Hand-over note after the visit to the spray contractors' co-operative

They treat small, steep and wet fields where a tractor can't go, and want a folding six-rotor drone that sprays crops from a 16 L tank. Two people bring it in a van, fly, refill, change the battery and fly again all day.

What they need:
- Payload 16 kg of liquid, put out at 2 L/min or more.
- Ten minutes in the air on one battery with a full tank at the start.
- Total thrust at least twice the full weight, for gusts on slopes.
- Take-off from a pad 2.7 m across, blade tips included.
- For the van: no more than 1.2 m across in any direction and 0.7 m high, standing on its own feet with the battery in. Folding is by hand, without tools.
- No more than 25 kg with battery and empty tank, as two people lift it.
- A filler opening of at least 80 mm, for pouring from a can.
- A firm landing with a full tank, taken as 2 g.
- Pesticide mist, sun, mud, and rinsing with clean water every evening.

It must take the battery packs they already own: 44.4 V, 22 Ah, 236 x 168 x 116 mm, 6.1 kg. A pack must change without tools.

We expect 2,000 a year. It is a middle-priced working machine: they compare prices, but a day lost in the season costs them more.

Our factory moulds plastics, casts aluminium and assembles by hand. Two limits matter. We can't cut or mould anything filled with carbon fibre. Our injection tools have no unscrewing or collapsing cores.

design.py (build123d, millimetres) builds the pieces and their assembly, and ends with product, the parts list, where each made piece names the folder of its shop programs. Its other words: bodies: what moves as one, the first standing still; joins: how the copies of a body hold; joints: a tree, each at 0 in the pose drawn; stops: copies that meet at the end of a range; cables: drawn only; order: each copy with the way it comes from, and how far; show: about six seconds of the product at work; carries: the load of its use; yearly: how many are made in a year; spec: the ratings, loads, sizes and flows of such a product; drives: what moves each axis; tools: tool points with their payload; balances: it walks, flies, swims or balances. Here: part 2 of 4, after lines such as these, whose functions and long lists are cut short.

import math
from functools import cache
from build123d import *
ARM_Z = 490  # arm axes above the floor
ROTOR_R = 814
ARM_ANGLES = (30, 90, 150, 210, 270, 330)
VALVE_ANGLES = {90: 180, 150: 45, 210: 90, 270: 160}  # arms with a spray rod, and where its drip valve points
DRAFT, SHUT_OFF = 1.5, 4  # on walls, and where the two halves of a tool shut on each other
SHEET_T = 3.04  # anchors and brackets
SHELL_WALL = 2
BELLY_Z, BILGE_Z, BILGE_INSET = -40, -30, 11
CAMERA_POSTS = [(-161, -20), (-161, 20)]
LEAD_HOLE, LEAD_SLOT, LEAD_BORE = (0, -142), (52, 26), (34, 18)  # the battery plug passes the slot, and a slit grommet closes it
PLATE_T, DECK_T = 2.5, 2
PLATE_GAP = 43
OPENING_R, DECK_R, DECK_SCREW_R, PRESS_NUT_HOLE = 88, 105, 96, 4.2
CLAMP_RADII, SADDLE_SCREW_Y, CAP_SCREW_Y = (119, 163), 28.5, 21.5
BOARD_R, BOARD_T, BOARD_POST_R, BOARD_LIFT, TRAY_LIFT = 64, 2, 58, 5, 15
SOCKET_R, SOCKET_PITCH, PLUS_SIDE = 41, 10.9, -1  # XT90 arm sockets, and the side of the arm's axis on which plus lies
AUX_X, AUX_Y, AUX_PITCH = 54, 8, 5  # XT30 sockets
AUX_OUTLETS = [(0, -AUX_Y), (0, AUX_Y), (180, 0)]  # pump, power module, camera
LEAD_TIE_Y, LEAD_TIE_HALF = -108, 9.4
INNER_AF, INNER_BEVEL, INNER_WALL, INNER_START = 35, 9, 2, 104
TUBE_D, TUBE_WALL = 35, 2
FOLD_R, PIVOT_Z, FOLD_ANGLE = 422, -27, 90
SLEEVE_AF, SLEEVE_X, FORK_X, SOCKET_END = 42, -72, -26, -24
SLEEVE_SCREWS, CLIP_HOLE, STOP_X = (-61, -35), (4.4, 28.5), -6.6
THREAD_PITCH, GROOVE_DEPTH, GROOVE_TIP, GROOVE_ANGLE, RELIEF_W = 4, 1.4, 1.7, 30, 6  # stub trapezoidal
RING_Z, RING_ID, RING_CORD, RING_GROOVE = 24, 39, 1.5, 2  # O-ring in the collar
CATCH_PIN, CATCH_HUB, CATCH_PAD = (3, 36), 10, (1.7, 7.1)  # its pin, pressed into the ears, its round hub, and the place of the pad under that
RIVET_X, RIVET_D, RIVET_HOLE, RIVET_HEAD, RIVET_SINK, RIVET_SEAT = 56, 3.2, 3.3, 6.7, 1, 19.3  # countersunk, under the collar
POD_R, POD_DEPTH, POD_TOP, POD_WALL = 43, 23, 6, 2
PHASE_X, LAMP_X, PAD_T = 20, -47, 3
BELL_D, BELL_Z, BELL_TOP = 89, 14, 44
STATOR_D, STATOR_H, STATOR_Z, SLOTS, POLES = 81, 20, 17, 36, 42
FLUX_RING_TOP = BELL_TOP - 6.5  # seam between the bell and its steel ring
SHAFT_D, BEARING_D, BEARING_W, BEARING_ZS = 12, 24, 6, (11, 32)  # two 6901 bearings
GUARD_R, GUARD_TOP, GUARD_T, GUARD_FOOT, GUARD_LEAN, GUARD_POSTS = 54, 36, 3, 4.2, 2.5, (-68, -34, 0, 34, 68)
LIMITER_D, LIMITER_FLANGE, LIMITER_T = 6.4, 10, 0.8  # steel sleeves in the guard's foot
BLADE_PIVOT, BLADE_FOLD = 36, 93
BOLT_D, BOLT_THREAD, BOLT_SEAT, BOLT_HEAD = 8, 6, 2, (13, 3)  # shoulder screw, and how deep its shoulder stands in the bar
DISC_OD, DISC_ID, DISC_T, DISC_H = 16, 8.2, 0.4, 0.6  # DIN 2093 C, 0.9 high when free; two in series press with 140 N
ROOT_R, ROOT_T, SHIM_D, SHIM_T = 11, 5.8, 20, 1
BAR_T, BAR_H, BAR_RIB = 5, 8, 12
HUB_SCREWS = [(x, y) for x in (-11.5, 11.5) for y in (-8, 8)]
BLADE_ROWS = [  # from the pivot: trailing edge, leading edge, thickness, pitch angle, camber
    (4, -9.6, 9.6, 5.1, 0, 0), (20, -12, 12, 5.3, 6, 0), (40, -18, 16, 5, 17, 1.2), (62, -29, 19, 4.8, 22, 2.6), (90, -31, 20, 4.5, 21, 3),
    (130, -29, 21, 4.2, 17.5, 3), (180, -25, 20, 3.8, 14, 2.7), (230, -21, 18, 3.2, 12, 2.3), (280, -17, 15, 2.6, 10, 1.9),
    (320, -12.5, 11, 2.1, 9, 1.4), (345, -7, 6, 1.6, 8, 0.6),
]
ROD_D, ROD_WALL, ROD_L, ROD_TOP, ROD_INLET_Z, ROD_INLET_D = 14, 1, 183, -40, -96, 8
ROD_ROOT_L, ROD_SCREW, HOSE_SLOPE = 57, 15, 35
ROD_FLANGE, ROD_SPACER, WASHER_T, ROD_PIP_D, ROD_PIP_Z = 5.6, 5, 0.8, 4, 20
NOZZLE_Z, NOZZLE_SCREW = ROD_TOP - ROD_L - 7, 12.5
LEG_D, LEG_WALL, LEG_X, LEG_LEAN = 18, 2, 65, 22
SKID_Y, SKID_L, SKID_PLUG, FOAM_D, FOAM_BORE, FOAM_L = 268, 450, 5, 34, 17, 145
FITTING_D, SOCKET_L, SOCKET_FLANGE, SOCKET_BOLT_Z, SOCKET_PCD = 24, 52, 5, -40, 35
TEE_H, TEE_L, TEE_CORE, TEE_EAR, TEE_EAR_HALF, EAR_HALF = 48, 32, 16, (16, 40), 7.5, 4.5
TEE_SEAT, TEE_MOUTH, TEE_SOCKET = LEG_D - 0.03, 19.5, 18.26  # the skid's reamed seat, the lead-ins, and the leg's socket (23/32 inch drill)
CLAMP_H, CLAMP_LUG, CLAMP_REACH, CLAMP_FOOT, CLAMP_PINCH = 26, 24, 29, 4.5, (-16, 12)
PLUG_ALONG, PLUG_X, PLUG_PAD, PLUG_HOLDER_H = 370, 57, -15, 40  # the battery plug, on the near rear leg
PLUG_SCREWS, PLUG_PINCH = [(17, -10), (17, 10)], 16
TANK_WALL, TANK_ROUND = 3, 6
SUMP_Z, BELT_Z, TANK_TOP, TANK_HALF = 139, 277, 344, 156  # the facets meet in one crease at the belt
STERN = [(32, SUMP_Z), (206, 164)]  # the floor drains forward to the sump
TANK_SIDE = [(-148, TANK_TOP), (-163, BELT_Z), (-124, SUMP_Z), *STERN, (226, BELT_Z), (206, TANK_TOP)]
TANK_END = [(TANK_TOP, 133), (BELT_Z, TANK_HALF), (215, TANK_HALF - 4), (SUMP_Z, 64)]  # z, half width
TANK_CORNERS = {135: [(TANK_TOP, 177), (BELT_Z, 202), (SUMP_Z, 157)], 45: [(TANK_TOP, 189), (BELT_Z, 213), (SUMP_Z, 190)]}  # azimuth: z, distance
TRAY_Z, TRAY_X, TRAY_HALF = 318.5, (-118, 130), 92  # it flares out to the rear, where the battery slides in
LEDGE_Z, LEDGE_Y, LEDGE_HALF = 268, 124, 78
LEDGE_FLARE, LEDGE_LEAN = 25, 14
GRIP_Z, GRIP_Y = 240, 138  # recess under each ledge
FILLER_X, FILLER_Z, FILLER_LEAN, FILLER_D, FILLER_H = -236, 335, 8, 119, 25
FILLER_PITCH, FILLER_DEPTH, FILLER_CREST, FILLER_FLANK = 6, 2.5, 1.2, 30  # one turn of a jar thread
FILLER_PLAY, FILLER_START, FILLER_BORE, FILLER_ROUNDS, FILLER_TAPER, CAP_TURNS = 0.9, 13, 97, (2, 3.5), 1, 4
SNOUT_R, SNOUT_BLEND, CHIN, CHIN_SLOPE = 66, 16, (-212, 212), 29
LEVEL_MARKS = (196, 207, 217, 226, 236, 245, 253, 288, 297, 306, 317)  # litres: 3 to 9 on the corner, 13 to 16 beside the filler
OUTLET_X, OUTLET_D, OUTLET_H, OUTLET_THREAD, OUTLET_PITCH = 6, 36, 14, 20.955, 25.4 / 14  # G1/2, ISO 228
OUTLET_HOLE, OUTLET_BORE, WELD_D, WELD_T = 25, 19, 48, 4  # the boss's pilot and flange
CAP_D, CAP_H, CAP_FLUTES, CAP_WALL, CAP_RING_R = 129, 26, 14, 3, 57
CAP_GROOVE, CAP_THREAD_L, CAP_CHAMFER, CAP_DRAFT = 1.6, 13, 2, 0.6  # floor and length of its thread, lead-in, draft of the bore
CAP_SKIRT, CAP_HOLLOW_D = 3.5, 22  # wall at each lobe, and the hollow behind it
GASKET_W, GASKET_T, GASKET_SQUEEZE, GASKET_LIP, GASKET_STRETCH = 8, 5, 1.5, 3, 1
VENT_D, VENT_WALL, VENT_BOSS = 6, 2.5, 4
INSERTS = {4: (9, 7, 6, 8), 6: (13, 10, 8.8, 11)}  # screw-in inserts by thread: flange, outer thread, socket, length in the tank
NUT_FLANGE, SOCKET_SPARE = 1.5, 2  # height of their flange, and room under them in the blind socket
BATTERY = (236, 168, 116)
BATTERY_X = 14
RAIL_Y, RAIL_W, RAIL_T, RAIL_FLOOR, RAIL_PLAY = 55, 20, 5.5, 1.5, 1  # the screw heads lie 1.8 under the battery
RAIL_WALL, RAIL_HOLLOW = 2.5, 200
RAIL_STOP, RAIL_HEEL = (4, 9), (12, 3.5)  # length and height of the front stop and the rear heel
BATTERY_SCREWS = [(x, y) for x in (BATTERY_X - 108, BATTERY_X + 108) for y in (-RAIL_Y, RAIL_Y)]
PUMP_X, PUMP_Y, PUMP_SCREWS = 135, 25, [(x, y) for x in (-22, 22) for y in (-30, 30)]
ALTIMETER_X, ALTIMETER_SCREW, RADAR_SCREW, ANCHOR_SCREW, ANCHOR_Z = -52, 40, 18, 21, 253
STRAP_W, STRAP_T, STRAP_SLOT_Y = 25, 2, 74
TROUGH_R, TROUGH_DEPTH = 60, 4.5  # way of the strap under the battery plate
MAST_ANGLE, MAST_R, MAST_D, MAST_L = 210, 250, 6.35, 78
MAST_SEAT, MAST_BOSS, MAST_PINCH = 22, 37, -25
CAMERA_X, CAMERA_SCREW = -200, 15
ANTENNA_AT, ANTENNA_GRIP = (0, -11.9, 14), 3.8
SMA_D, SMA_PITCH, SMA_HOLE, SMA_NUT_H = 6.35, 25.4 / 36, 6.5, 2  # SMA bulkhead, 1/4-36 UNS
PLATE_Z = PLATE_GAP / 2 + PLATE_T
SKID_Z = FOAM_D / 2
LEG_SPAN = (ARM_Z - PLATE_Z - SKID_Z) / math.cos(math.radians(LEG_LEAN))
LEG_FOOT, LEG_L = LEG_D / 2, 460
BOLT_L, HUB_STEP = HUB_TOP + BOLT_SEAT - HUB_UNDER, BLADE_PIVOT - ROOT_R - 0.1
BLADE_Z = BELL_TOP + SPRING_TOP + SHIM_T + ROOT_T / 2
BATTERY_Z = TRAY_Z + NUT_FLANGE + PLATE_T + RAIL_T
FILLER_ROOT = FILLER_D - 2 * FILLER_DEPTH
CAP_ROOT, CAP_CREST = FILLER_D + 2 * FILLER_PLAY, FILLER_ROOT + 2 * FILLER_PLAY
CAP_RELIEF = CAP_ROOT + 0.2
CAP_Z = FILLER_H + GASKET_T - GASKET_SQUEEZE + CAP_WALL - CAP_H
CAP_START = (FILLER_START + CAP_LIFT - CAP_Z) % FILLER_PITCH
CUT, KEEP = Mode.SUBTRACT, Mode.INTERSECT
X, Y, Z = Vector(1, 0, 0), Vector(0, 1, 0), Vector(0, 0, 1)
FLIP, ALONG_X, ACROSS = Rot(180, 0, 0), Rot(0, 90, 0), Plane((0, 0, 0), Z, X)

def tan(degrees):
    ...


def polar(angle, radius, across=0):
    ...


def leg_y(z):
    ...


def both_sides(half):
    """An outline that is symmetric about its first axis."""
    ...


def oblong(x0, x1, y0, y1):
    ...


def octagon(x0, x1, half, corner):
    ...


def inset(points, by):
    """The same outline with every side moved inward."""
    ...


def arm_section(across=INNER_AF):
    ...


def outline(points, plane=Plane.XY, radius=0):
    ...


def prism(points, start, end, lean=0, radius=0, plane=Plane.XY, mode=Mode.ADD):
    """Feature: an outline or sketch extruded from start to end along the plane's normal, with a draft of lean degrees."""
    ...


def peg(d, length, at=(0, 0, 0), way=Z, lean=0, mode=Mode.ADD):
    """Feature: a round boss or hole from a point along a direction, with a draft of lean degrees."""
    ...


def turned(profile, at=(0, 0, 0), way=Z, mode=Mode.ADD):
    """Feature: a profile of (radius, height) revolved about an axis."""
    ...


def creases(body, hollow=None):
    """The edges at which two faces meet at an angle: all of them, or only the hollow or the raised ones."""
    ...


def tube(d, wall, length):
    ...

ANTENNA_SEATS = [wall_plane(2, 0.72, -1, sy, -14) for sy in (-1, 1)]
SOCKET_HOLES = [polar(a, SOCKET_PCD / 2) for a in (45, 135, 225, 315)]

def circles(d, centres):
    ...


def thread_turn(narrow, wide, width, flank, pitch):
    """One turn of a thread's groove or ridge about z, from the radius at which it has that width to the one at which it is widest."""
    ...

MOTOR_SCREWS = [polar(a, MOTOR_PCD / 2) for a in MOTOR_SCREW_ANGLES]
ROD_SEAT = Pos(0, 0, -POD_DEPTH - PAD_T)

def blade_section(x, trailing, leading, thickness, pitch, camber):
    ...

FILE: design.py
@cache
def make_blade_ccw():
    with BuildPart() as blade:
        loft([blade_section(*row) for row in BLADE_ROWS])
        for way in (Z, -Z):
            peg(2 * ROOT_R, ROOT_T / 2, way=way, lean=2)
        Hole(BOLT_D / 2 + 0.1)
    return blade.part


def make_blade_cw():
    with BuildPart() as blade:
        add(make_blade_ccw())
        mirror(about=Plane.XZ, mode=Mode.REPLACE)
    return blade.part


# ---------------------------------------------------------------- Spray rods

def make_rod_root():
    """Silicone of 70 Shore A: a short neck holds the rod steady, and gives way when it strikes something. Two pips catch in the rod's cross hole."""
    seat = ROD_TOP + POD_DEPTH + PAD_T
    with BuildPart() as root:
        prism(oblong(-11.5, 11.5, -21, 21), 0, -ROD_FLANGE, 2, 11)
        peg(ROD_D + 7, ROD_ROOT_L, way=-Z, lean=0.6)
        peg(ROD_D - 0.6, ROD_ROOT_L, (0, 0, seat), -Z, mode=CUT)
        peg(ROD_PIP_D, -seat, way=-Z, lean=1, mode=CUT)
        with PolarLocations(0, 2):
            peg(ROD_PIP_D, 1.2, (0, ROD_D / 2, seat - ROD_PIP_Z), -Y, 20)
        with GridLocations(0, 2 * ROD_SCREW, 1, 2):
            peg(6, ROD_FLANGE, way=-Z, mode=CUT)
    return root.part


ROD_INLET = Plane((0, 0, ROD_L + ROD_INLET_Z - ROD_TOP), z_dir=Z.rotate(Axis.Y, HOSE_SLOPE - 90))


def make_spray_rod():
    with BuildPart() as rod:
        add(tube(ROD_D, ROD_WALL, ROD_L))
        peg(ROD_INLET_D, 25, ROD_INLET.origin, ROD_INLET.z_dir, mode=CUT)
        peg(ROD_PIP_D, 2 * ROD_D, (0, -ROD_D, ROD_L - ROD_PIP_Z), Y, mode=CUT)
    return rod.part


def nozzle_flange():
    with BuildSketch() as flange:
        Circle(10)
        SlotCenterToCenter(2 * NOZZLE_SCREW, 7, rotation=90)
    return flange.sketch


def make_nozzle_holder():
    seat = ROD_TOP - ROD_L - NOZZLE_Z
    with BuildPart() as holder:
        extrude(nozzle_flange(), 3)
        peg(ROD_D + 4.6, 30, lean=0.6)
        peg(ROD_D + 0.1, 24, (0, 0, seat), lean=-0.6, mode=CUT)
        peg(ROD_D - 2, seat, lean=1, mode=CUT)
        with GridLocations(0, 2 * NOZZLE_SCREW, 1, 2):
            peg(3.2, 3, mode=CUT)
    return holder.part


# ---------------------------------------------------------------- Landing gear

LEVEL = Plane.XY.rotated((LEG_LEAN, 0, 0))  # the horizontal, as a leaning leg sees it
LEG_BOLT_HOLE, SOCKET_SEAT = LEG_SPAN + SOCKET_BOLT_Z - LEG_FOOT, LEG_FOOT + LEG_L - LEG_SPAN
CLAMP_Z = LEDGE_Z + NUT_FLANGE
CLAMP_ALONG = (CLAMP_Z - SKID_Z) / math.cos(math.radians(LEG_LEAN))


def make_leg():
    with BuildPart() as leg:
        add(tube(LEG_D, LEG_WALL, LEG_L))
        peg(4.2, 30, (-15, 0, LEG_BOLT_HOLE), X, mode=CUT)
    return leg.part


def make_skid():
    return tube(LEG_D, LEG_WALL, SKID_L)


def make_leg_socket(drilled=True):
    pilot = (LEG_D - 0.5) / 2
    with BuildPart() as socket:
        peg(42.5, 30, (0, 0, 12), -Z, 2)
        split(bisect_by=LEVEL.offset(-SOCKET_FLANGE))
        peg(FITTING_D + 1.6, SOCKET_L + 8, (0, 0, 8), -Z, 1)
        split(bisect_by=LEVEL, keep=Keep.BOTTOM)
        peg(LEG_D - 0.8, SOCKET_L + 8, (0, 0, -SOCKET_L), lean=1.3, mode=CUT)
        if drilled:
            turned([(0, SOCKET_SEAT + pilot * tan(31)), (pilot, SOCKET_SEAT), (0, SOCKET_SEAT)], mode=CUT)  # the drill's point
            peg(LEG_D + 0.03, SOCKET_L, (0, 0, SOCKET_SEAT), -Z, mode=CUT)
            peg(4.2, 30, (-15, 0, SOCKET_BOLT_Z), X, mode=CUT)
            with Locations(LEVEL), Locations(*SOCKET_HOLES):
                peg(3, SOCKET_FLANGE, way=-Z, mode=CUT)
    return socket.part


def tee_slit(mode=CUT):
    """Feature: the slit that lets the tee grip both tubes."""
    prism(oblong(-22, 22, -0.9, 0.9), 2, TEE_H, -0.55, mode=mode)


def make_skid_tee(drilled=True):
    """The jaws close on the skid first; the socket's play lets the screws squeeze it before they grip the leg."""
    x, z = TEE_EAR
    with BuildPart() as tee:
        peg(FITTING_D, TEE_L, (-TEE_L / 2, 0, 0), X)
        peg(FITTING_D - 0.6, TEE_H)
        for side in (-1, 1):
            prism(oblong(-x - 5, x + 5, z - 5.5, z + 5.5), 0, side * TEE_EAR_HALF, DRAFT, 4.5, Plane.XZ)
        peg(TEE_CORE, TEE_L, (-TEE_L / 2, 0, 0), X, -1, CUT)
        peg(TEE_CORE - 0.6, TEE_H - 2, (0, 0, 2), lean=-1.2, mode=CUT)
        tee_slit()
        if drilled:
            peg(TEE_SEAT, TEE_L, (-TEE_L / 2, 0, 0), X, mode=CUT)
            for way in (X, -X):
                peg(TEE_MOUTH, 1, way * TEE_L / 2, -way, 45, CUT)
            turned([(0, -3.4), (TEE_SOCKET / 2, 2), (TEE_SOCKET / 2, TEE_H), (0, TEE_H)], mode=CUT)
            peg(TEE_MOUTH, 1, Z * TEE_H, -Z, 45, CUT)
            with GridLocations(2 * x, 0, 2, 1):
                peg(3.2, 2 * TEE_EAR_HALF, (0, -TEE_EAR_HALF, z), Y, mode=CUT)
    return tee.part


def make_skid_sleeve():
    return tube(FOAM_D, (FOAM_D - FOAM_BORE) / 2, FOAM_L)


def clamp_slit(mode=CUT):
    """Feature: the slit of the tank clamp. It tapers, as the cavity shuts on the blade that forms it."""
    prism(oblong(-2.5, 2.5, CLAMP_PINCH[0] - 8, 0), -10, CLAMP_H + 1, 3, mode=mode)


def make_tank_clamp(drilled=True):
    y, z = CLAMP_PINCH
    with BuildPart() as clamp:
        prism(oblong(-12, 12, 0, CLAMP_REACH + 6), -8, 30, 1, 4)
        split(bisect_by=LEVEL.offset(13), keep=Keep.BOTTOM)
        with BuildPart(mode=CUT):  # room for the bolt head, between two gussets
            prism(oblong(-8.3, 8.3, 5, 60), -8, 40, -1)
            split(bisect_by=LEVEL.offset(CLAMP_FOOT))
        peg(FITTING_D + 1, CLAMP_H + 10, (0, 0, -10), lean=1)
        prism(oblong(-5, 5, y - 6, 0), -10, CLAMP_LUG, 1, 1.5)
        split(bisect_by=LEVEL)
        peg(LEG_D - 0.2, 50, (0, 0, -10), lean=0.6, mode=CUT)
        clamp_slit()
        if drilled:
            peg(LEG_D, 50, (0, 0, -10), mode=CUT)
            peg(3.2, 12, (-6, y, z), X, mode=CUT)
            with Locations(LEVEL):
                peg(6.6, CLAMP_FOOT, (0, CLAMP_REACH, 0), mode=CUT)
    return clamp.part


def make_plug_holder(drilled=True):
    """A slit ring on the leg, with a pad to which the battery plug is screwed."""
    half = PLUG_HOLDER_H / 2
    with BuildPart() as holder:
        for side in (-1, 1):
            peg(FITTING_D, half, way=Z * side, lean=0.6)
            prism(oblong(-4, 22, PLUG_PAD, PLUG_PAD + 4), 0, side * half, 0.55, 1)
            prism(oblong(-EAR_HALF, EAR_HALF, 0, PLUG_PINCH + 5), 0, side * half, 0.6, 1.5)
            peg(LEG_D - 0.6, half, way=Z * side, lean=-0.6, mode=CUT)
            prism(oblong(-0.9, 0.9, 0, 30), 0, side * half, -0.6, mode=CUT)
        if drilled:
            Hole(LEG_D / 2)
            peg(3.2, 12, (-6, PLUG_PINCH, 0), X, mode=CUT)
            for x, z in PLUG_SCREWS:
                peg(3.2, 4, (x, PLUG_PAD, z), Y, mode=CUT)
    return holder.part


# ---------------------------------------------------------------- Sensor mounts

def make_mast_clamp(drilled=True):
    with BuildPart() as clamp:
        for side in (-1, 1):
            prism(arm_section(INNER_AF + 6), 0, side * 6, 1, 2, Plane.YZ)
            prism(oblong(-EAR_HALF, EAR_HALF, -30, -18), 0, side * 6, 1, 1, Plane.YZ)
        peg(11, 18, (0, 0, MAST_BOSS), -Z)
        prism(arm_section(), -6, 6, plane=Plane.YZ, mode=CUT)
        prism(oblong(-7, 7, -0.75, 0.75), -31, 0, mode=CUT)
        peg(MAST_D + 0.15, 20, (0, 0, MAST_SEAT), lean=-0.55, mode=CUT)
        if drilled:
            peg(3.2, 10, (0, -5, MAST_PINCH), Y, mode=CUT)
    return clamp.part


def make_mast():
    with BuildPart() as mast:
        peg(MAST_D, MAST_L)
    return mast.part


def make_antenna_bracket(drilled=True):
    """Its back is taped to the shell; y is up and z points away from the shell."""
    with BuildPart() as bracket:
        prism(oblong(-9, 9, -13, 13), 0, 2.5, radius=3)
        prism(oblong(-7, 7, -12, -8), 2.5, 21, 1)
        peg(6, 3, (0, 6, 0), mode=CUT)
        if drilled:
            peg(SMA_HOLE, 5, ANTENNA_AT, Y, mode=CUT)
    return bracket.part


def make_camera_bracket():
    reach, y = CAMERA_POSTS[1][0] - CAMERA_X, CAMERA_POSTS[1][1]
    tail = [(reach + 2, y - 9), (reach + 12, y - 2), (reach + 12, y + 7)]  # forked round the grommet
    with BuildPart() as bracket:
        with BuildSketch():
            add(outline(both_sides([*tail, (reach - 8, y + 7), (8, CAMERA_SCREW + 6), (-7, CAMERA_SCREW + 6)]), radius=4))
            circles(3.4, [(x, side * v) for x, v in ((0, CAMERA_SCREW), (reach, y)) for side in (-1, 1)])
        extrude(amount=SHEET_T)
    return bracket.part


RADAR_FOOT, RADAR_BOLT, RADAR_DROP, RADAR_W, RADAR_MID, BEND_R = 24, 17, 46, 50, 36, 4


def make_radar_bracket():
    t = SHEET_T
    with BuildPart() as bracket:
        with BuildSketch(Plane.XZ) as side:
            Polygon((0, 0), (RADAR_FOOT, 0), (RADAR_FOOT, t), (t, t), (t, RADAR_DROP), (0, RADAR_DROP), align=None)
            fillet(side.vertices().sort_by_distance((0, 0))[0], BEND_R + t)
            fillet(side.vertices().sort_by_distance((t, t))[0], BEND_R)
        extrude(amount=RADAR_W / 2, both=True)
        with GridLocations(0, 2 * RADAR_SCREW, 1, 2):
            peg(4.5, t, (RADAR_BOLT, 0, 0), mode=CUT)
            peg(3.4, t, (0, 0, RADAR_MID), X, mode=CUT)
    return bracket.part


# ---------------------------------------------------------------- Tank

FILLER = Pos(FILLER_X, 0, FILLER_Z) * Rot(0, -FILLER_LEAN, 0)
CAP_SEAT = FILLER * Pos(0, 0, CAP_Z)
CHIN_SEAT = Pos(CHIN[0], 0, CHIN[1]) * Rot(0, CHIN_SLOPE, 0) * Rot(180, 0, 0)
SUMP_END = STERN[0][0]
STERN_SLOPE = math.degrees(math.atan2(STERN[1][1] - SUMP_Z, STERN[1][0] - SUMP_END))
SIDE_LEAN = math.degrees(math.atan2(TANK_HALF - TANK_END[2][1], BELT_Z - TANK_END[2][0]))
PUMP_SEAT = Pos(PUMP_X, PUMP_Y, SUMP_Z + (PUMP_X - SUMP_END) * tan(STERN_SLOPE)) * Rot(0, -STERN_SLOPE, 0) * Rot(180, 0, 0)
ALTIMETER_SEAT = Pos(ALTIMETER_X, 0, SUMP_Z) * Rot(180, 0, 0)
ANCHOR_SEATS = [Rot(0, 0, turn) * Pos(0, -TANK_HALF, BELT_Z) * Rot(90 + SIDE_LEAN, 0, 0) * Pos(0, ANCHOR_Z - BELT_Z) for turn in (0, 180)]


def tank_hull():
    """Side view and end view, with two facets cut across each corner."""
    with BuildPart() as hull:
        prism(TANK_SIDE, -200, 200, plane=Plane.XZ)
        prism(both_sides(TANK_END), -300, 300, plane=ACROSS, mode=KEEP)
        for azimuth, facets in TANK_CORNERS.items():
            for side in (-1, 1):
                corner = [*((reach, z) for z, reach in facets), (300, SUMP_Z), (300, TANK_TOP)]
                prism(corner, -250, 250, plane=Plane.XZ.rotated((0, 0, side * azimuth)), mode=CUT)
        split(bisect_by=Plane(CHIN_SEAT), keep=Keep.BOTTOM)
    return hull.part


def tank_snout():
    with BuildSketch() as plan:
        Circle(SNOUT_R)
        Rectangle(2 * SNOUT_R, 2 * SNOUT_R, align=(Align.MIN, Align.CENTER))
    with BuildPart() as snout:
        prism(plan.sketch, 0, -200, plane=Plane(FILLER))
        for plane in (Plane(CHIN_SEAT), Plane.XY.offset(TANK_TOP), Plane.YZ.offset(TRAY_X[0] - 12)):
            split(bisect_by=plane, keep=Keep.BOTTOM)
    return snout.part


def tank_recess(y):
    """The plan of a recess in the tank's side from y outward; its ends flare."""
    ends = [(LEDGE_HALF + (v - LEDGE_Y) * tan(LEDGE_FLARE), v) for v in (y, 200)]
    return [*ends, *((-x, v) for x, v in ends[::-1])]


@cache
def tank_skin():
    hull, snout = tank_hull(), tank_snout()
    with BuildPart() as bay:
        prism(tank_recess(TRAY_HALF - 10), LEDGE_Z, TANK_TOP + 1, -LEDGE_LEAN)
        prism(oblong(-200, 200, 0, LEDGE_Y), LEDGE_Z, TRAY_Z, 3, mode=CUT)
    with BuildPart() as skin:
        add([hull, snout])
        prism(both_sides([*((x, TRAY_HALF) for x in TRAY_X), (TRAY_X[1] + 90, TRAY_HALF + 90)]), TRAY_Z, TRAY_Z + 30, -20, mode=CUT)
        with PolarLocations(0, 2):
            add(bay.part, mode=CUT)
            prism(tank_recess(GRIP_Y), GRIP_Z, SUMP_Z, -4, mode=CUT)
        fillet([edge for edge in creases(skin.part) if abs(abs(edge.center().Y) - SNOUT_R) < 0.1 and abs((edge % 0.5).Z) > 0.9], SNOUT_BLEND)
        fillet(skin.faces().filter_by(Plane(CHIN_SEAT))[0].edges().sort_by(Axis.X)[:3], SNOUT_BLEND)
        fillet(creases(skin.part), TANK_ROUND)
    return skin.part


RADAR_SEAT = CHIN_SEAT * Pos(-RADAR_BOLT, 0, NUT_FLANGE)
HANGER_NUTS = [Pos(side * x, -side * (leg_y(CLAMP_Z) - CLAMP_REACH), LEDGE_Z) for side in (1, -1) for x in (-LEG_X, LEG_X)]
TANK_NUTS = [  # place, and the thickness of what is screwed on there
    *((Pos(x, y, TRAY_Z), PLATE_T + RAIL_FLOOR) for x, y in BATTERY_SCREWS),
    *((PUMP_SEAT * Pos(x, y), 3) for x, y in PUMP_SCREWS),
    *((ALTIMETER_SEAT * Pos(0, side * ALTIMETER_SCREW), 3) for side in (-1, 1)),
    *((CHIN_SEAT * Pos(0, side * RADAR_SCREW), SHEET_T) for side in (-1, 1)),
    *((seat * Pos(side * ANCHOR_SCREW, 0), SHEET_T) for seat in ANCHOR_SEATS for side in (-1, 1)),
]


def tank_socket(d, wall):
    """The blind socket for an insert, or the wall that runs unbroken over it."""
    _, _, bore, length = INSERTS[d]
    with BuildPart() as socket:
        peg(bore + 2 * wall, NUT_FLANGE + length + SOCKET_SPARE + wall, (0, 0, NUT_FLANGE), -Z)
        fillet(socket.edges().sort_by(Axis.Z)[0], 1 + wall)
    return socket.part


def tank_sockets(wall):
    return [seat * tank_socket(d, wall) for d, seats in ((4, [seat for seat, _ in TANK_NUTS]), (6, HANGER_NUTS)) for seat in seats]


def jar_thread(crest, root, start):
    """Feature: the ridge of the filler's thread, from the radius of its crest to one inside the wall that carries it."""
    add(start * thread_turn(crest, root, FILLER_CREST, FILLER_FLANK, FILLER_PITCH))


def tank_neck(wall):
    """Moulded shut. The wall doesn't follow the narrow thread."""
    (foot, rim), r, top = FILLER_ROUNDS, FILLER_ROOT / 2, FILLER_H - wall
    with BuildSketch(Plane.XZ) as section:
        Polygon((0, -10), (r + foot + 0.2, -10), (r + foot + 0.2, -wall), (r - wall, -wall), (r - wall - FILLER_H * tan(FILLER_TAPER), top), (0, top), align=None)
        fillet(section.vertices().sort_by_distance((r - wall, -wall))[0], foot + wall)
        fillet(section.vertices().sort_by_distance((r, FILLER_H))[0], rim - wall)
    with BuildPart() as neck:
        revolve(section.sketch, Axis.Z)
        if not wall:
            jar_thread(FILLER_D / 2, r - 0.7, Pos(0, 0, FILLER_START))
    return FILLER * neck.part


@cache
def tank_body(wall=0):
    """The tank as it leaves the mould, or with a wall the room in it."""
    skin, neck, sockets = tank_skin(), tank_neck(wall), tank_sockets(wall)
    with BuildPart() as body:
        add(skin)
        if wall:
            offset(amount=-wall)
        else:
            for level in LEVEL_MARKS:
                sight = Axis((-200, -203, level), (1, 1, 0)) if level < BELT_Z else Axis((-200, -94, level), X)
                at, normal = skin.find_intersection_points(sight)[0]
                prism(oblong(-7, 7, -1, 1), -0.3, 1, -30, plane=Plane(at, Z.cross(normal), normal), mode=CUT)
        add(neck)
        add(sockets, mode=CUT)
        peg(2 * (TROUGH_R + wall), 400, (0, -200, TRAY_Z + TROUGH_R - TROUGH_DEPTH), Y, mode=CUT)
    return body.part


def make_tank():
    outside, room = tank_body(), tank_body(TANK_WALL)
    with BuildPart() as tank:
        add(outside)
        add(room, mode=CUT)
        with Locations(FILLER):
            peg(FILLER_BORE, TANK_WALL + 1, (0, 0, FILLER_H), -Z, mode=CUT)
        peg(OUTLET_HOLE, TANK_WALL + 1, (OUTLET_X, 0, SUMP_Z), mode=CUT)
    return tank.part


def make_filler_cap(threaded=True):
    roof, lip = CAP_H - CAP_WALL, FILLER_ROOT / 2 - GASKET_W + GASKET_STRETCH
    with BuildSketch() as grip:
        Circle(CAP_D / 2)
        with PolarLocations(CAP_D / 2 + 28, CAP_FLUTES, 180 / CAP_FLUTES):
            Circle(30, mode=CUT)
    with BuildPart() as cap:
        prism(grip.sketch, 0, roof, 0.6)
        peg(CAP_D - 5, CAP_WALL, (0, 0, roof), lean=25)
        prism(oblong(2 - CAP_RING_R, CAP_RING_R - 2, -10, 10), CAP_H, CAP_H + 1, 20, 3)
        turned([(CAP_RING_R - 1, CAP_H), (CAP_RING_R - 0.6, CAP_H + 1), (CAP_RING_R + 1.4, CAP_H + 1), (CAP_RING_R + 1.8, CAP_H)])
        peg(30, VENT_BOSS, (0, 0, CAP_H), lean=10)
        peg(CAP_CREST, roof, lean=CAP_DRAFT, mode=CUT)
        with PolarLocations((CAP_D - CAP_HOLLOW_D) / 2 - CAP_SKIRT, CAP_FLUTES):
            peg(CAP_HOLLOW_D, roof, lean=CAP_DRAFT, mode=CUT)
        turned([(lip, roof), (lip - 0.1, roof - GASKET_LIP), (lip - 1.6, roof - GASKET_LIP), (lip - 1.8, roof)])  # the gasket is stretched over this lip
        peg(24, CAP_WALL + VENT_BOSS - VENT_WALL, (0, 0, roof), lean=10, mode=CUT)
        peg(VENT_D, CAP_H + VENT_BOSS, mode=CUT)
        peg(CAP_CREST + 2 * CAP_CHAMFER, 2 * CAP_CHAMFER, lean=45, mode=CUT)
        if threaded:
            peg(CAP_RELIEF, RELIEF_W, (0, 0, CAP_THREAD_L), mode=CUT)
            groove = thread_turn(CAP_ROOT / 2, CAP_CREST / 2 - 0.4, CAP_GROOVE, FILLER_FLANK, FILLER_PITCH)
            for k in range(-1, CAP_THREAD_L // FILLER_PITCH + 1):
                turn = Pos(0, 0, CAP_START + k * FILLER_PITCH) * groove
                add(turn.split(Plane.XY.offset(CAP_THREAD_L + RELIEF_W / 2), Keep.BOTTOM), mode=CUT)
    return cap.part


def make_cap_gasket():
    """Soft closed-cell EPDM sponge: about 50 N squeeze it on the rim."""
    return tube(FILLER_ROOT, GASKET_W, GASKET_T)


def make_battery_plate():
    with BuildPart() as plate:
        with BuildSketch():
            RectangleRounded(BATTERY[0] + 12, BATTERY[1], 12)
            with Locations((-BATTERY_X, 0)):
                circles(4.5, BATTERY_SCREWS)
            for side in (-1, 1):
                with Locations((0, side * 32)), GridLocations(19, 0, 9, 1):
                    SlotOverall(56, 6, rotation=side * 55, mode=CUT)
                with Locations((-BATTERY_X, side * STRAP_SLOT_Y)), GridLocations(70, 0, 3, 1):
                    SlotOverall(32, 6, mode=CUT)
        extrude(amount=PLATE_T)
    return plate.part


def make_battery_rail():
    """The battery slides in over the ramped heel, and drops between it and the front stop."""
    end, half = (BATTERY[0] + RAIL_PLAY) / 2, RAIL_W / 2
    (stop_l, stop_h), (heel_l, heel_h) = RAIL_STOP, RAIL_HEEL
    side = [(-end - stop_l, 0), (end + heel_l, 0), (end + heel_l - 0.1, RAIL_FLOOR), (end + 3, RAIL_T + heel_h), (end + 0.1, RAIL_T + heel_h), (end, RAIL_T),
            (-end, RAIL_T), (-end - 0.2, RAIL_T + stop_h), (0.3 - end - stop_l, RAIL_T + stop_h)]
    with BuildPart() as rail:
        prism(side, -half, half, plane=Plane.XZ)
        prism(oblong(-2 * end, 2 * end, -half, half), 0, RAIL_T + stop_h, DRAFT, mode=KEEP)
        for start, stop in ((-end - 1.5, 2 - end), (-RAIL_HOLLOW / 2, RAIL_HOLLOW / 2), (end - 2, end + 6)):
            prism(oblong(start, stop, RAIL_WALL - half, half - RAIL_WALL), 0, RAIL_T - RAIL_WALL, 3, mode=CUT)
        with Locations(*[(x - BATTERY_X, 0) for x, y in BATTERY_SCREWS if y > 0]):
            peg(4.5, RAIL_FLOOR, lean=-DRAFT, mode=CUT)
            peg(9, RAIL_T, (0, 0, RAIL_FLOOR), lean=-20, mode=CUT)
    return rail.part


def make_strap_anchor():
    with BuildPart() as anchor:
        with BuildSketch():
            SlotCenterToCenter(2 * ANCHOR_SCREW, 13)
            circles(4.5, [(-ANCHOR_SCREW, 0), (ANCHOR_SCREW, 0)])
        extrude(amount=SHEET_T)
    return anchor.part


# ---------------------------------------------------------------- Bought: motor

MAGNET_R, MAGNET_T, CARRIER_R = STATOR_D / 2 + 0.4, 2, 26
MOTOR_FOOT_T = 7


def make_motor_base():
    foot, top = POD_TOP + MOTOR_FOOT_T, BEARING_ZS[1] + BEARING_W
    seat, low, high = BEARING_D / 2, BEARING_ZS[0] + BEARING_W, BEARING_ZS[1]
    with BuildPart() as base:
        turned([(seat, POD_TOP), (POD_R, POD_TOP), (POD_R + 1, POD_TOP + 1), (POD_R + 1, foot), (33, foot), (33, POD_TOP + 2),
                (CARRIER_R + 1.5, POD_TOP + 2), (CARRIER_R + 1.5, STATOR_Z), (CARRIER_R, STATOR_Z), (CARRIER_R, top - 2), (CARRIER_R - 1.5, top - 2),
                (CARRIER_R - 1.5, POD_TOP + 3), (seat + 2.5, POD_TOP + 3), (seat + 2.5, top), (seat, top), (seat, high), (seat - 1.2, high), (seat - 1.2, low), (seat, low)])
        with Locations(*MOTOR_SCREWS):
            peg(4, MOTOR_FOOT_T, (0, 0, POD_TOP), mode=CUT)
        with PolarLocations(0, 4):  # cooling and drain slots
            prism(oblong(30, 46, -17, 17), foot - 2.5, foot, mode=CUT)
    return base.part


def make_motor_stator():
    with BuildPart() as stator:
        with BuildSketch(Plane.XY.offset(STATOR_Z)):
            Circle(STATOR_D / 2)
            Circle(CARRIER_R, mode=CUT)
            with PolarLocations(0, SLOTS, 180 / SLOTS):
                Polygon((28.5, -1.2), (41, -2.3), (41, 2.3), (28.5, 1.2), align=None, mode=CUT)
        extrude(amount=STATOR_H)
    return stator.part


def make_motor_winding():
    with BuildPart() as coil:
        prism(oblong(-2.4, 2.4, STATOR_Z - 2, STATOR_Z + STATOR_H + 2), 29.5, 39, plane=Plane.YZ)
        prism(oblong(-1.3, 1.3, STATOR_Z, STATOR_Z + STATOR_H), 29.5, 39, plane=Plane.YZ, mode=CUT)
    with BuildPart() as winding:
        turned(oblong(28, 30, STATOR_Z - 2, STATOR_Z - 0.5))
        with PolarLocations(0, SLOTS):
            add(coil.part)
    return winding.part


def make_motor_bearing():
    bore, outside = SHAFT_D / 2 + 0.02, BEARING_D / 2
    face = [(bore, 0), (7.9, 0), (7.9, 0.4), (10.4, 0.4), (10.4, 0), (outside, 0)]
    with BuildPart() as bearing:
        turned([*face, *((r, BEARING_W - z) for r, z in face[::-1])])
    return bearing.part


def make_motor_bell():
    """With its shaft and the retainer that carries the thrust."""
    r, shaft, low, high = BELL_D / 2, SHAFT_D / 2, BEARING_ZS[0] - 0.05, BEARING_ZS[1] + BEARING_W + 0.05
    with BuildPart() as bell:
        turned([(0, low - 3), (7.8, low - 3), (7.8, low), (shaft, low), (shaft, high), (7.8, high), (7.8, high + 0.7), (18, high + 0.7),
                (21, BELL_TOP - 2), (MAGNET_R + MAGNET_T, BELL_TOP - 2), (MAGNET_R + MAGNET_T, FLUX_RING_TOP), (r - 0.5, FLUX_RING_TOP),
                (r, FLUX_RING_TOP + 0.5), (r, BELL_TOP - 1), (r - 1, BELL_TOP), (shaft, BELL_TOP), (shaft, BELL_TOP + 2), (0, BELL_TOP + 2)])
        with Locations(*HUB_SCREWS):
            peg(3, 6, (0, 0, BELL_TOP), -Z, mode=CUT)
    return bell.part


def make_motor_flux_ring():
    """The bell's steel skirt: it carries the magnets and closes their field."""
    r, bore = BELL_D / 2, MAGNET_R + MAGNET_T
    with BuildPart() as ring:
        turned([(bore, BELL_Z), (r, BELL_Z), (r, FLUX_RING_TOP - 0.5), (r - 0.5, FLUX_RING_TOP), (bore, FLUX_RING_TOP)])
    return ring.part


def make_motor_magnets():
    with BuildPart() as magnets:
        with BuildSketch(Plane.XY.offset(STATOR_Z)):
            Circle(MAGNET_R + MAGNET_T)
            Circle(MAGNET_R, mode=CUT)
            with PolarLocations(MAGNET_R, POLES):
                Rectangle(3, 1, mode=CUT)
        extrude(amount=STATOR_H)
    return magnets.part


ESC_X, ESC_H = (-22, 32), 12


def make_speed_controller():
    with BuildPart() as controller:
        prism(oblong(*ESC_X, -20, 20), 0, ESC_H, radius=3)
        with GridLocations(0, 22, 1, 2):  # link capacitors
            peg(12.5, 26, (-18, 0, ESC_H + 3), X)
    return controller.part


def make_arm_lamp():
    with BuildPart() as lamp:
        peg(24, 10, way=-Z, lean=5)
        fillet(lamp.edges().sort_by(Axis.Z)[0], 6)
        peg(8, 7)
    return lamp.part


# ---------------------------------------------------------------- Bought: liquid path

def make_nozzle_body():
    """With a push-in inlet on top and the anti-drip valve at its side."""
    with BuildPart() as body:
        extrude(nozzle_flange(), -5)
        turned([(0, 6), (5.5, 6), (5.5, -5), (8, -5), (9.5, -11), (9.5, -19), (8, -24), (8, -28), (10, -29), (10, -40), (0, -40)])
        turned([(0, 0), (7, 0), (7, 12), (14, 12), (14, 25), (8, 28), (7, 38), (0, 38)], (0, 0, -15), X)
        with Locations(*[Pos(0, 0, -15) * Rot(30 + 60 * k, 0, 0) for k in range(6)]):
            prism(oblong(13, 24, -1.5, 1.5), 13, 16)
        turned([(0, 6), (3.05, 6), (3.05, -6), (2, -6), (2, -40), (0, -40)], mode=CUT)
        with GridLocations(0, 2 * NOZZLE_SCREW, 1, 2):
            peg(3, 5, way=-Z, mode=CUT)
    return body.part


def make_nozzle_cap():
    with BuildPart() as cap:
        turned([(0, -32), (14, -32), (14, -44), (10, -47), (9, -52), (0, -52)])
        prism(oblong(-1.5, 1.5, -20, 20), -48, -34, radius=1)
        turned([(0, -32), (10, -32), (10, -40), (2, -40), (0.8, -52), (0, -52)], mode=CUT)
    return cap.part


PUMP_AXIS, PUMP_PORT = 28, (-52, 38)


def make_pump():
    with BuildPart() as pump:
        prism(oblong(-30, 30, -37, 37), 0, 3, radius=5)
        prism(oblong(-26, 26, -12, 12), 3, 12)
        turned([(0, -36), (23, -36), (23, 62), (19, 68), (0, 68)], (0, 0, PUMP_AXIS), X)
        prism(oblong(-24, 24, PUMP_AXIS - 24, PUMP_AXIS + 24), -68, -36, radius=8, plane=Plane.YZ)
        x, y = PUMP_PORT
        peg(20, 2 * y, (x, -y, PUMP_AXIS), Y)
        with Locations((0, 0, PUMP_AXIS)):  # cap of the relief valve
            prism(hexagon(17), -68, -75, plane=Plane.YZ)
        turned([(0, -y), (6.05, -y), (6.05, 12 - y), (3, 12 - y), (3, y - 12), (4.05, y - 12), (4.05, y), (0, y)], (x, 0, PUMP_AXIS), Y, CUT)
        turned([(0, -42), (3.03, -42), (3.03, -36), (15, -36), (15, 54), (3.03, 54), (3.03, 62), (1, 62), (1, 68), (0, 68)], (0, 0, PUMP_AXIS), X, CUT)
        with Locations(*PUMP_SCREWS):
            peg(4.5, 3, mode=CUT)
    return pump.part

def make_pump_rotor():
    with BuildPart() as rotor:
        peg(6, 103.8, (-41.9, 0, PUMP_AXIS), X)
        peg(28, 50, (0, 0, PUMP_AXIS), X)
        peg(20, 10, (-32, 2, PUMP_AXIS), X)  # eccentric
    return rotor.part


OUTLET_DROP, OUTLET_REACH, OUTLET_STEM = 30, 30, 12


def make_outlet_boss():
    """Spin-welded under the sump by its flange; its pilot stands in the hole."""
    with BuildPart() as boss:
        peg(WELD_D, WELD_T, way=-Z)
        peg(OUTLET_D, OUTLET_H, way=-Z)
        peg(OUTLET_HOLE - 0.4, TANK_WALL, lean=5)
        peg(OUTLET_BORE, TANK_WALL, mode=CUT)
        peg(OUTLET_THREAD, OUTLET_H, way=-Z, mode=CUT)
    return boss.part


def make_tank_outlet():
    """Swivelling push-in elbow with a strainer on its stem; z = 0 is the end of the tank's boss."""
    with BuildPart() as outlet:
        turned([(0, OUTLET_STEM), (OUTLET_THREAD / 2, OUTLET_STEM), (OUTLET_THREAD / 2, 0), (10, -6), (10, 4 - OUTLET_DROP), (0, 4 - OUTLET_DROP)])
        prism(hexagon(30), -5, 0)
        peg(18, OUTLET_REACH, (0, 0, OUTLET_H - OUTLET_DROP), Y)
        peg(16, 30)
        peg(9, 48, (0, 0, 28), -Z, mode=CUT)
        peg(12.1, OUTLET_REACH, (0, 0, OUTLET_H - OUTLET_DROP), Y, mode=CUT)
        with PolarLocations(0, 6):
            prism(oblong(3, 9, -0.5, 0.5), OUTLET_STEM + 1, 27, mode=CUT)
    return outlet.part


def make_breather():
    r = VENT_D / 2 + 0.15
    with BuildPart() as valve:
        turned([(1.5, 0.8), (5, 0.8), (5, 0), (r, 0), (r, -VENT_WALL), (r + 0.6, -VENT_WALL), (r - 1, -VENT_WALL - 2), (1, -8), (0.4, -8), (1.5, -VENT_WALL)])
    return valve.part


def push_in_end(hose, reach, way):
    r = hose / 2
    turned([(0, 0), (r + 2, 0), (r + 2, 4), (r + 3.6, 6), (r + 3.6, reach - 3), (r + 1.5, reach - 3), (r + 1.5, reach - 1.5), (r + 3.4, reach - 1.5), (r + 3.4, reach), (0, reach)], way=way)


def push_in_bore(hose, reach, way):
    turned([(0, -1), (hose / 2 - 1, -1), (hose / 2 - 1, reach - 10), (hose / 2 + 0.05, reach - 10), (hose / 2 + 0.05, reach), (0, reach)], way=way, mode=CUT)


FITTING_REACH, METER_REACH = 19, 30


def make_hose_fitting(*ends):
    with BuildPart() as fitting:
        for hose, way in ends:
            push_in_end(hose, FITTING_REACH, way)
        for hose, way in ends:
            push_in_bore(hose, FITTING_REACH, way)
    return fitting.part


def make_flowmeter():
    with BuildPart() as meter:
        peg(LEG_D, 24, (-12, 0, 0), X)
        for way in (X, -X):
            push_in_end(8, METER_REACH, way)
        for way in (X, -X):
            push_in_bore(8, METER_REACH, way)
    return meter.part


# ---------------------------------------------------------------- Bought: electrics

CONTROLLER, POWER_MODULE, RECEIVER = (54, 40, 15), (40, 28, 14), (50, 36, 13)


def make_module(length, width, height):
    with BuildPart() as module:
        prism(oblong(-length / 2, length / 2, -width / 2, width / 2), 0, height, radius=2.5)
        chamfer(module.faces().sort_by(Axis.Z)[-1].edges(), 0.8)
        with PolarLocations(length / 2, 2):  # rows of keyed sockets
            prism(oblong(-2, 1, 3 - width / 2, width / 2 - 3), 2, height - 2, mode=CUT)
    return module.part


def make_battery():
    length, width, height = BATTERY
    with BuildPart() as battery:
        prism(oblong(-width / 2, width / 2, 0, height), -length / 2, length / 2, radius=12, plane=Plane.YZ)
        with PolarLocations(0, 2):
            prism(oblong(12 - length / 2, length / 2 - 12, 14, height - 14), width / 2 - 1, width / 2, radius=4, plane=Plane.XZ, mode=CUT)
            with Locations(*[Pos(0, y, height / 2) * Rot(90 * k, 0, 0) for y in (-38, 38) for k in range(4)]):  # ribbed ends
                prism([(0, 3), (32, 35), (-32, 35)], length / 2 - 2, length / 2, plane=Plane.YZ, mode=CUT)
    return battery.part


def make_battery_strap():
    """Goes round the battery and through its plate; the two tails are screwed to the tank."""
    top, half = BATTERY_Z + BATTERY[2], BATTERY[1] / 2
    under, slot = TRAY_Z + NUT_FLANGE, STRAP_SLOT_Y - 3
    loop = both_sides([(under, slot), (under + PLATE_T + STRAP_T + 0.5, slot), (BATTERY_Z, half - 3), (BATTERY_Z + 3, half), (top - 6, half), (top, half - 6)])
    tail = [(top - 8, half), *((z, TANK_HALF - (BELT_Z - z) * tan(SIDE_LEAN)) for z in (LEDGE_Z, ANCHOR_Z - 9))]
    with BuildPart() as strap:
        with BuildSketch(ACROSS):
            add(outline(inset(loop, -STRAP_T)))
            for way in (-1, 1):
                add(outline([*((z, way * y) for z, y in tail), *((z, way * (y + STRAP_T)) for z, y in tail[::-1])]))
            add(outline(loop), mode=CUT)
        extrude(amount=STRAP_W / 2, both=True)
    return strap.part


def make_socket(width, height, length):
    """Keyed power socket that lies on the board, its mouth toward +x."""
    with BuildPart() as socket:
        prism(oblong(0, length, -width / 2, width / 2), 0, height)
        prism(plug_section(width, height), length / 2, length, plane=Plane.YZ, mode=CUT)
    return socket.part


def plug_section(width, height):
    y, key = width / 2 - 1, height / 4
    return [(-y, 1), (y - key, 1), (y, 1 + key), (y, height - 1 - key), (y - key, height - 1), (-y, height - 1)]


def make_plug(width, height, length):
    with BuildPart() as plug:
        prism(inset(plug_section(width, height), -0.015), length / 2, length, plane=Plane.YZ)
        prism(oblong(length, 1.6 * length, -width / 2, width / 2), 0.2, height)
    return plug.part


XT90, XT30, MAIN, BOOT_L = (21, 10, 24), (10.2, 5.2, 12), (40, 18, 36), 20


def plug_boot(start, end):
    """Feature: the tapered boot over a battery lead's joints."""
    prism(oblong(-MAIN[0] / 2, MAIN[0] / 2, 0.2, MAIN[1]), start, end, 9, 4, Plane.YZ)


def make_battery_socket():
    body = make_socket(*MAIN)
    with BuildPart() as socket:
        add(body)
        plug_boot(0, -BOOT_L)
    return socket.part


def make_battery_plug():
    width, height, length = MAIN
    body = make_plug(*MAIN)
    with BuildPart() as plug:
        add(body)
        plug_boot(1.6 * length, 1.6 * length + BOOT_L)
        with Locations((1.3 * length, 0)), GridLocations(8, 0, 3, 1):  # grip ribs
            prism(oblong(-2.2, 2.2, 3 - width / 2, width / 2 - 3), 0.2, -1, 20, 2)
        with Locations(*[(PLUG_X - x, y) for x, y in PLUG_SCREWS]):
            peg(3, 6, (0, 0, height), -Z, mode=CUT)
    return plug.part


def make_plug_cap():
    """Hangs by one end, its mouth toward +x."""
    width, height, _ = MAIN
    with BuildPart() as cap:
        prism(oblong(-12, 12, -height / 2 - 1, height / 2 + 1), 0, -width - 2, radius=2)
        prism(oblong(-7, 12, 1 - height / 2, height / 2 - 1), -2, -width, mode=CUT)
    return cap.part


def make_satellite_puck():
    with BuildPart() as puck:
        turned([(0, 8), (MAST_D / 2 + 0.05, 8), (MAST_D / 2 + 0.05, 0), (6, 0), (7, 5), (26, 5), (31, 9), (31, 13), (28, 17), (23, 18.5), (22.5, 17.5), (21.5, 17.5), (21, 19), (0, 20)])
    return puck.part


def make_camera():
    """With a lamp on each side of the lens; it looks along -x."""
    with BuildPart() as camera:
        prism(oblong(-46, 46, 0, 28), -12, 10, radius=11, plane=Plane.YZ)
        prism(octagon(0, 33, 22, 5), -13, 11, plane=ACROSS)
        peg(15, 7, (-13, 0, 15), -X, 8)
        with GridLocations(0, 64, 1, 2):
            peg(22, 3, (-12, 0, 15), -X)
            peg(17, 3, (-12, 0, 15), -X, mode=CUT)
        with GridLocations(0, 2 * CAMERA_SCREW, 1, 2):
            peg(3, 8, mode=CUT)
    return camera.part


def make_camera_lamp():
    with BuildPart() as lens:
        turned([(0, 0), (8.5, 0), (8.5, 2), (5, 3.2), (0, 3.6)])
    return lens.part


def make_obstacle_radar():
    case = oblong(-28, 28, 4, 68)
    with BuildPart() as radar:
        prism(case, -18, 0, radius=5, plane=Plane.YZ)
        chamfer(radar.faces().sort_by(Axis.X)[0].edges(), 1.5)
        with BuildPart(mode=CUT):  # seam between radome and case
            prism(case, -12.4, -11.6, plane=Plane.YZ)
            prism(inset(case, 0.5), -12.4, -11.6, radius=4.5, plane=Plane.YZ, mode=CUT)
        turned([(0, 68), (7, 68), (5, 73), (5.5, 82), (3, 86), (0, 86)], (-9, 0, 0))
        with GridLocations(0, 2 * RADAR_SCREW, 1, 2):
            peg(3, 8, (0, 0, RADAR_MID), -X, mode=CUT)
    return radar.part


def make_height_radar():
    with BuildPart() as radar:
        prism(oblong(-36, 32, -50, 50), 0, 3, radius=4)
        prism(oblong(-36, 32, -34, 34), 3, 18, 5, 5)
        with GridLocations(0, 2 * ALTIMETER_SCREW, 1, 2):
            peg(4.5, 3, mode=CUT)
    return radar.part


def make_antenna():
    with BuildPart() as antenna:
        turned([(0, 8), (SMA_D / 2, 8), (SMA_D / 2, 0), (5, 0), (5, -28), (4.2, -30), (3.5, -108), (2, -110), (0, -110)])
    return antenna.part


def make_antenna_nut():
    with BuildPart() as nut:
        prism(hexagon(8), 0, SMA_NUT_H)
        Hole(SMA_D / 2)
    return nut.part


# ---------------------------------------------------------------- Bought: standard parts

CAP_HEADS = {3: (5.5, 2.5), 4: (7, 3), 5: (8.5, 4), 6: (10, 5)}  # ISO 4762: head, key
BUTTON_HEADS = {3: (5.7, 1.65, 2), 4: (7.6, 2.2, 2.5)}  # ISO 7380: head, height, key
PAN_HEADS = {2.2: (4.2, 1.8), 2.9: (5.5, 2.4)}  # screws for plastics: head, height
LOCKNUTS = {3: (5.5, 2.4, 4), 4: (7, 3.2, 5), 5: (8, 4.7, 6.2)}  # ISO 10511: across flats, hexagon, height


def hexagon(across):
    return [polar(60 * k, across / math.sqrt(3)) for k in range(6)]


def make_cap_screw(d, length):
    head, key = CAP_HEADS[d]
    with BuildPart() as screw:
        turned([(0, -length), (d / 2, -length), (d / 2, 0), (head / 2, 0), (head / 2, d), (0, d)])
        prism(hexagon(key), 0.45 * d, d, mode=CUT)
    return screw.part


def make_button_screw(d, length):
    head, height, key = BUTTON_HEADS[d]
    with BuildPart() as screw:
        turned([(0, -length), (d / 2, -length), (d / 2, 0), (head / 2, 0), (0.46 * head, 0.4 * height), (0.65 * key, height), (0, height)])
        prism(hexagon(key), 0.3 * height, height, mode=CUT)
    return screw.part


def make_tapping_screw(d):
    head, height = PAN_HEADS[d]
    with BuildPart() as screw:
        turned([(0, -9.5), (0.1 * d, -9.5), (d / 2, 0.8 * d - 9.5), (d / 2, 0), (head / 2, 0), (head / 2, 0.58 * height), (head / 3, height), (0, height)])
        with Locations(Rot(0, 0, 0), Rot(0, 0, 90)):
            prism(oblong(-head / 4, head / 4, -0.3, 0.3), height / 2, height, mode=CUT)
    return screw.part


def make_locknut(d):
    across, flats, height = LOCKNUTS[d]
    with BuildPart() as nut:
        prism(hexagon(across), 0, flats)
        peg(0.92 * across, height)
        Hole(d / 2)
    return nut.part


def make_press_nut():
    with BuildPart() as nut:  # the knurl, 4.7 across, is drawn as it has cut into the hole
        turned([(1.5, -1.5), (PRESS_NUT_HOLE / 2 + 0.02, -1.5), (PRESS_NUT_HOLE / 2 + 0.02, 0), (2.78, 0), (2.78, 1.5), (1.5, 1.5)])
    return nut.part


def make_tank_nut(d):
    flange, outer, _, length = INSERTS[d]
    with BuildPart() as nut:
        peg(flange, NUT_FLANGE)
        peg(outer, length, way=-Z)
        Hole(d / 2)
    return nut.part


def make_blade_bolt():
    head, height = BOLT_HEAD
    with BuildPart() as bolt:
        peg(head, height)
        peg(BOLT_D - 0.03, BOLT_L, way=-Z)
        peg(BOLT_THREAD, BOLT_L + BAR_H - BOLT_SEAT, way=-Z)
        prism(hexagon(4), 0.5, height, mode=CUT)
    return bolt.part


def make_disc_spring():
    with BuildPart() as disc:
        turned([(DISC_OD / 2, 0), (DISC_OD / 2, DISC_T), (DISC_ID / 2, DISC_H), (DISC_ID / 2, DISC_H - DISC_T)])
    return disc.part


def make_rivet():
    """Drawn set, in one with the rest of its mandrel."""
    r, head, back = RIVET_D / 2, RIVET_HEAD / 2, TUBE_D / 2 - TUBE_WALL - RIVET_SEAT - 0.05
    with BuildPart() as rivet:
        turned([(0, 0.25), (head, 0.15), (head, 0), (r, -RIVET_SINK), (r, back), (r + 0.7, back - 0.4), (r + 0.7, back - 1.6), (r, back - RIVET_D), (0, back - RIVET_D)])
    return rivet.part


def make_collar_ring():
    with BuildPart() as ring:
        Torus((RING_ID + RING_CORD) / 2, RING_CORD / 2)
    return ring.part


def make_catch_pin():
    with BuildPart() as pin:
        peg(*CATCH_PIN)
    return pin.part


def make_catch_pad():
    """Drawn as the catch's hub squeezes it; its foot follows the floor between the inner hinge's ears."""
    (start, end), (x, z) = CATCH_PAD, CLIP_HOLE
    foot = [(at, SLEEVE_AF / 2 + 0.6 - (at + 13) * tan(0.5)) for at in (start, end)]
    with BuildPart() as pad:
        prism([*foot, (end, 24), (start, 24)], -7, 7, plane=Plane.XZ)
        for side in (-1, 1):
            peg(CATCH_HUB, 8, (x, 0, z), side * Y, 1, CUT)
    return pad.part


def make_guard_sleeve():
    """Takes the screw's preload past the nylon."""
    with BuildPart() as sleeve:
        peg(LIMITER_D, GUARD_FOOT)
        peg(LIMITER_FLANGE, LIMITER_T, way=-Z)
        Hole(2.2)
    return sleeve.part


def make_skid_plug():
    """Its ribs are drawn as the tube squeezes them."""
    bore = LEG_D - 2 * LEG_WALL
    with BuildPart() as plug:
        peg(LEG_D, SKID_PLUG)
        fillet(plug.edges().sort_by(Axis.Z)[-1], 1)
        peg(bore - 3, 12, way=-Z)
        peg(bore + 0.04, 1.5, (0, 0, -10.5), -Z, 40)
        with Locations(*[(0, 0, -3 * k) for k in (1, 2, 3)]):
            peg(bore + 0.04, 1.5, way=-Z)
    return plug.part


def make_lead_grommet():
    with BuildPart() as grommet:
        for grow, z, height in ((7, -2, 2), (0, 0, SHELL_WALL), (7, SHELL_WALL, 2)):
            with BuildSketch(Plane.XY.offset(z)):
                SlotOverall(LEAD_SLOT[0] + grow, LEAD_SLOT[1] + grow)
                SlotOverall(*LEAD_BORE, mode=CUT)
            extrude(amount=height)
    return grommet.part


def make_grommet(hole, bore, flange, lip):
    r, top = hole / 2, SHELL_WALL + lip
    with BuildPart() as grommet:
        turned([(bore / 2, -lip), (flange / 2 - 1, -lip), (flange / 2, 0), (r, 0), (r, SHELL_WALL), (flange / 2, SHELL_WALL), (flange / 2 - 1, top), (bore / 2, top)])
    return grommet.part


HOSE_D = 6
HOSE_Z = -(TUBE_D + HOSE_D) / 2 - 0.2
TIE_RADII = (335, 590, 690)


def make_meter_tie():
    """Round a leg and the flowmeter beside it."""
    with BuildPart() as tie:
        with BuildSketch():
            SlotCenterToCenter(LEG_D, LEG_D + 2.4)
            SlotCenterToCenter(LEG_D, LEG_D, mode=CUT)
            with Locations((0, LEG_D / 2 + 2.6)):
                Rectangle(5, 4)
        extrude(amount=1.8, both=True)
    return tie.part


def make_lead_tie():
    """Holds the battery leads to the lower plate, so that a pull at the plug doesn't reach the board."""
    loop = oblong(-LEAD_TIE_HALF, LEAD_TIE_HALF, -12.6, 0.6)
    with BuildPart() as tie:
        with BuildSketch(Plane.XZ):
            add(outline(inset(loop, -0.6), radius=2.2))
            add(outline(inset(loop, 0.6), radius=1), mode=CUT)
            with Locations((-LEAD_TIE_HALF - 2, -8)):
                Rectangle(4, 5)
        extrude(amount=1.8, both=True)
    return tie.part


def make_hose_tie(eight_sided):
    """Round an arm and the hose under it."""
    with BuildPart() as tie:
        with BuildSketch(Plane.YZ):
            for grow, mode in ((1.2, Mode.ADD), (0, CUT)):
                if eight_sided:
                    add(outline(arm_section(INNER_AF + 2 * grow)), mode=mode)
                else:
                    Circle(TUBE_D / 2 + grow, mode=mode)
                add(outline(inset([(-12, -11), (-2.4, HOSE_Z - 3.2), (2.4, HOSE_Z - 3.2), (12, -11)], -grow)), mode=mode)
            with Locations((0, HOSE_Z - 5.8)):
                Rectangle(5, 4)
        extrude(amount=1.8, both=True)
    return tie.part


# ---------------------------------------------------------------- Places

CORE = Pos(0, 0, ARM_Z)
ARMS = [CORE * Rot(0, 0, a) for a in ARM_ANGLES]
ROOTS = [arm * Pos(r, 0) for arm in ARMS for r in CLAMP_RADII]
FOLDS = [arm * Pos(FOLD_R, 0) for arm in ARMS]
PODS = [arm * Pos(ROTOR_R, 0) for arm in ARMS]
HUBS = [pod * Pos(0, 0, BELL_TOP) for pod in PODS]
BLADES = [[pod * Pos(0, side * BLADE_PIVOT, BLADE_Z) * Rot(0, 0, side * (90 + BLADE_FOLD)) for side in (1, -1)] for pod in PODS]
SPRAY_ARMS = [ARM_ANGLES.index(a) for a in VALVE_ANGLES]
ROD_SEATS = [PODS[k] * ROD_SEAT * Pos(0, side * ROD_SCREW) * FLIP for k in SPRAY_ARMS for side in (1, -1)]
RODS = [PODS[k] for k in SPRAY_ARMS]
NOZZLES = [rod * Pos(0, 0, NOZZLE_Z) * Rot(0, 0, turn) for rod, turn in zip(RODS, VALVE_ANGLES.values())]
UNION = Pos(0, 0, ROD_INLET_Z) * Rot(0, HOSE_SLOPE, 0) * Pos(-44, 0)
GEAR = [Rot(0, 0, turn) * Pos(0, -SKID_Y, SKID_Z) * Rot(-LEG_LEAN, 0, 0) for turn in (0, 180)]
LEGS = [side * Pos(x, 0) for side in GEAR for x in (-LEG_X, LEG_X)]
MAST = ARMS[ARM_ANGLES.index(MAST_ANGLE)] * Pos(MAST_R, 0)
BOARD_Z = BOARD_LIFT - PLATE_GAP / 2
BOARD_TOP = BOARD_Z + BOARD_T
TRAY_TOP = BOARD_TOP + TRAY_LIFT + DECK_T
DECK_TOP = PLATE_Z + DECK_T
MODULE_Y = 37
ARM_SOCKETS = [arm * Pos(SOCKET_R, 0, BOARD_TOP) for arm in ARMS]
AUX_SOCKETS = [CORE * Rot(0, 0, turn) * Pos(AUX_X, y, BOARD_TOP) for turn, y in AUX_OUTLETS]
CAMERA = CORE * Pos(CAMERA_X, 0, BELLY_Z)
ANTENNAS = [CORE * seat.location * Pos(ANTENNA_AT) * Rot(-90, 0, 0) for seat in ANTENNA_SEATS]
PLUG_HOLDER = LEGS[1] * Pos(0, 0, PLUG_ALONG)
MAIN_PLUG = PLUG_HOLDER * Pos(PLUG_X, PLUG_PAD - MAIN[1]) * Rot(0, 0, 180) * Rot(90, 0, 0)
PLUG_CAP = Pos(94, -172, 326)
METER_TIE = LEGS[1] * Pos(-LEG_D / 2, 0, 226)
FLOWMETER = METER_TIE * Pos(-LEG_D / 2, 0, -6) * Rot(0, -90, 0)
MANIFOLD_Z = 434
TEES = [Pos(-28, -131, MANIFOLD_Z) * Rot(0, 0, 180), Pos(-128, -70, MANIFOLD_Z) * Rot(0, 0, 90)]
END_TEE = Pos(-128, 136, MANIFOLD_Z) * Rot(0, 0, 180)
TEE_PINCHES = [(leg * Pos(side * TEE_EAR[0], 0, TEE_EAR[1]) * Rot(90, 0, 0), TEE_EAR_HALF) for leg in LEGS for side in (-1, 1)]
PINCHES = [  # middle of each pinch screw, and half of what it grips; all take 0.3 N m over the locknut's drag
    *TEE_PINCHES,
    *((leg * Pos(0, CLAMP_PINCH[0], CLAMP_ALONG + CLAMP_PINCH[1]) * ALONG_X, 4.65) for leg in LEGS),
    (MAST * Pos(0, 0, MAST_PINCH) * Rot(90, 0, 0), EAR_HALF), (PLUG_HOLDER * Pos(0, PLUG_PINCH) * ALONG_X, EAR_HALF),
]
LEG_BOLTS = [leg * Pos(0, 0, LEG_SPAN + SOCKET_BOLT_Z) * Rot(0, side * 90, 0) for leg, side in zip(LEGS, (-1, 1, -1, 1))]
PIVOTS = [fold * Pos(0, 0, PIVOT_Z) * Rot(90, 0, 0) for fold in FOLDS]
CATCH_PIVOTS = [fold * Pos(CLIP_HOLE[0], 0, CLIP_HOLE[1]) * Rot(90, 0, 0) for fold in FOLDS]


def each(places, piece):
    return [place * piece for place in places]
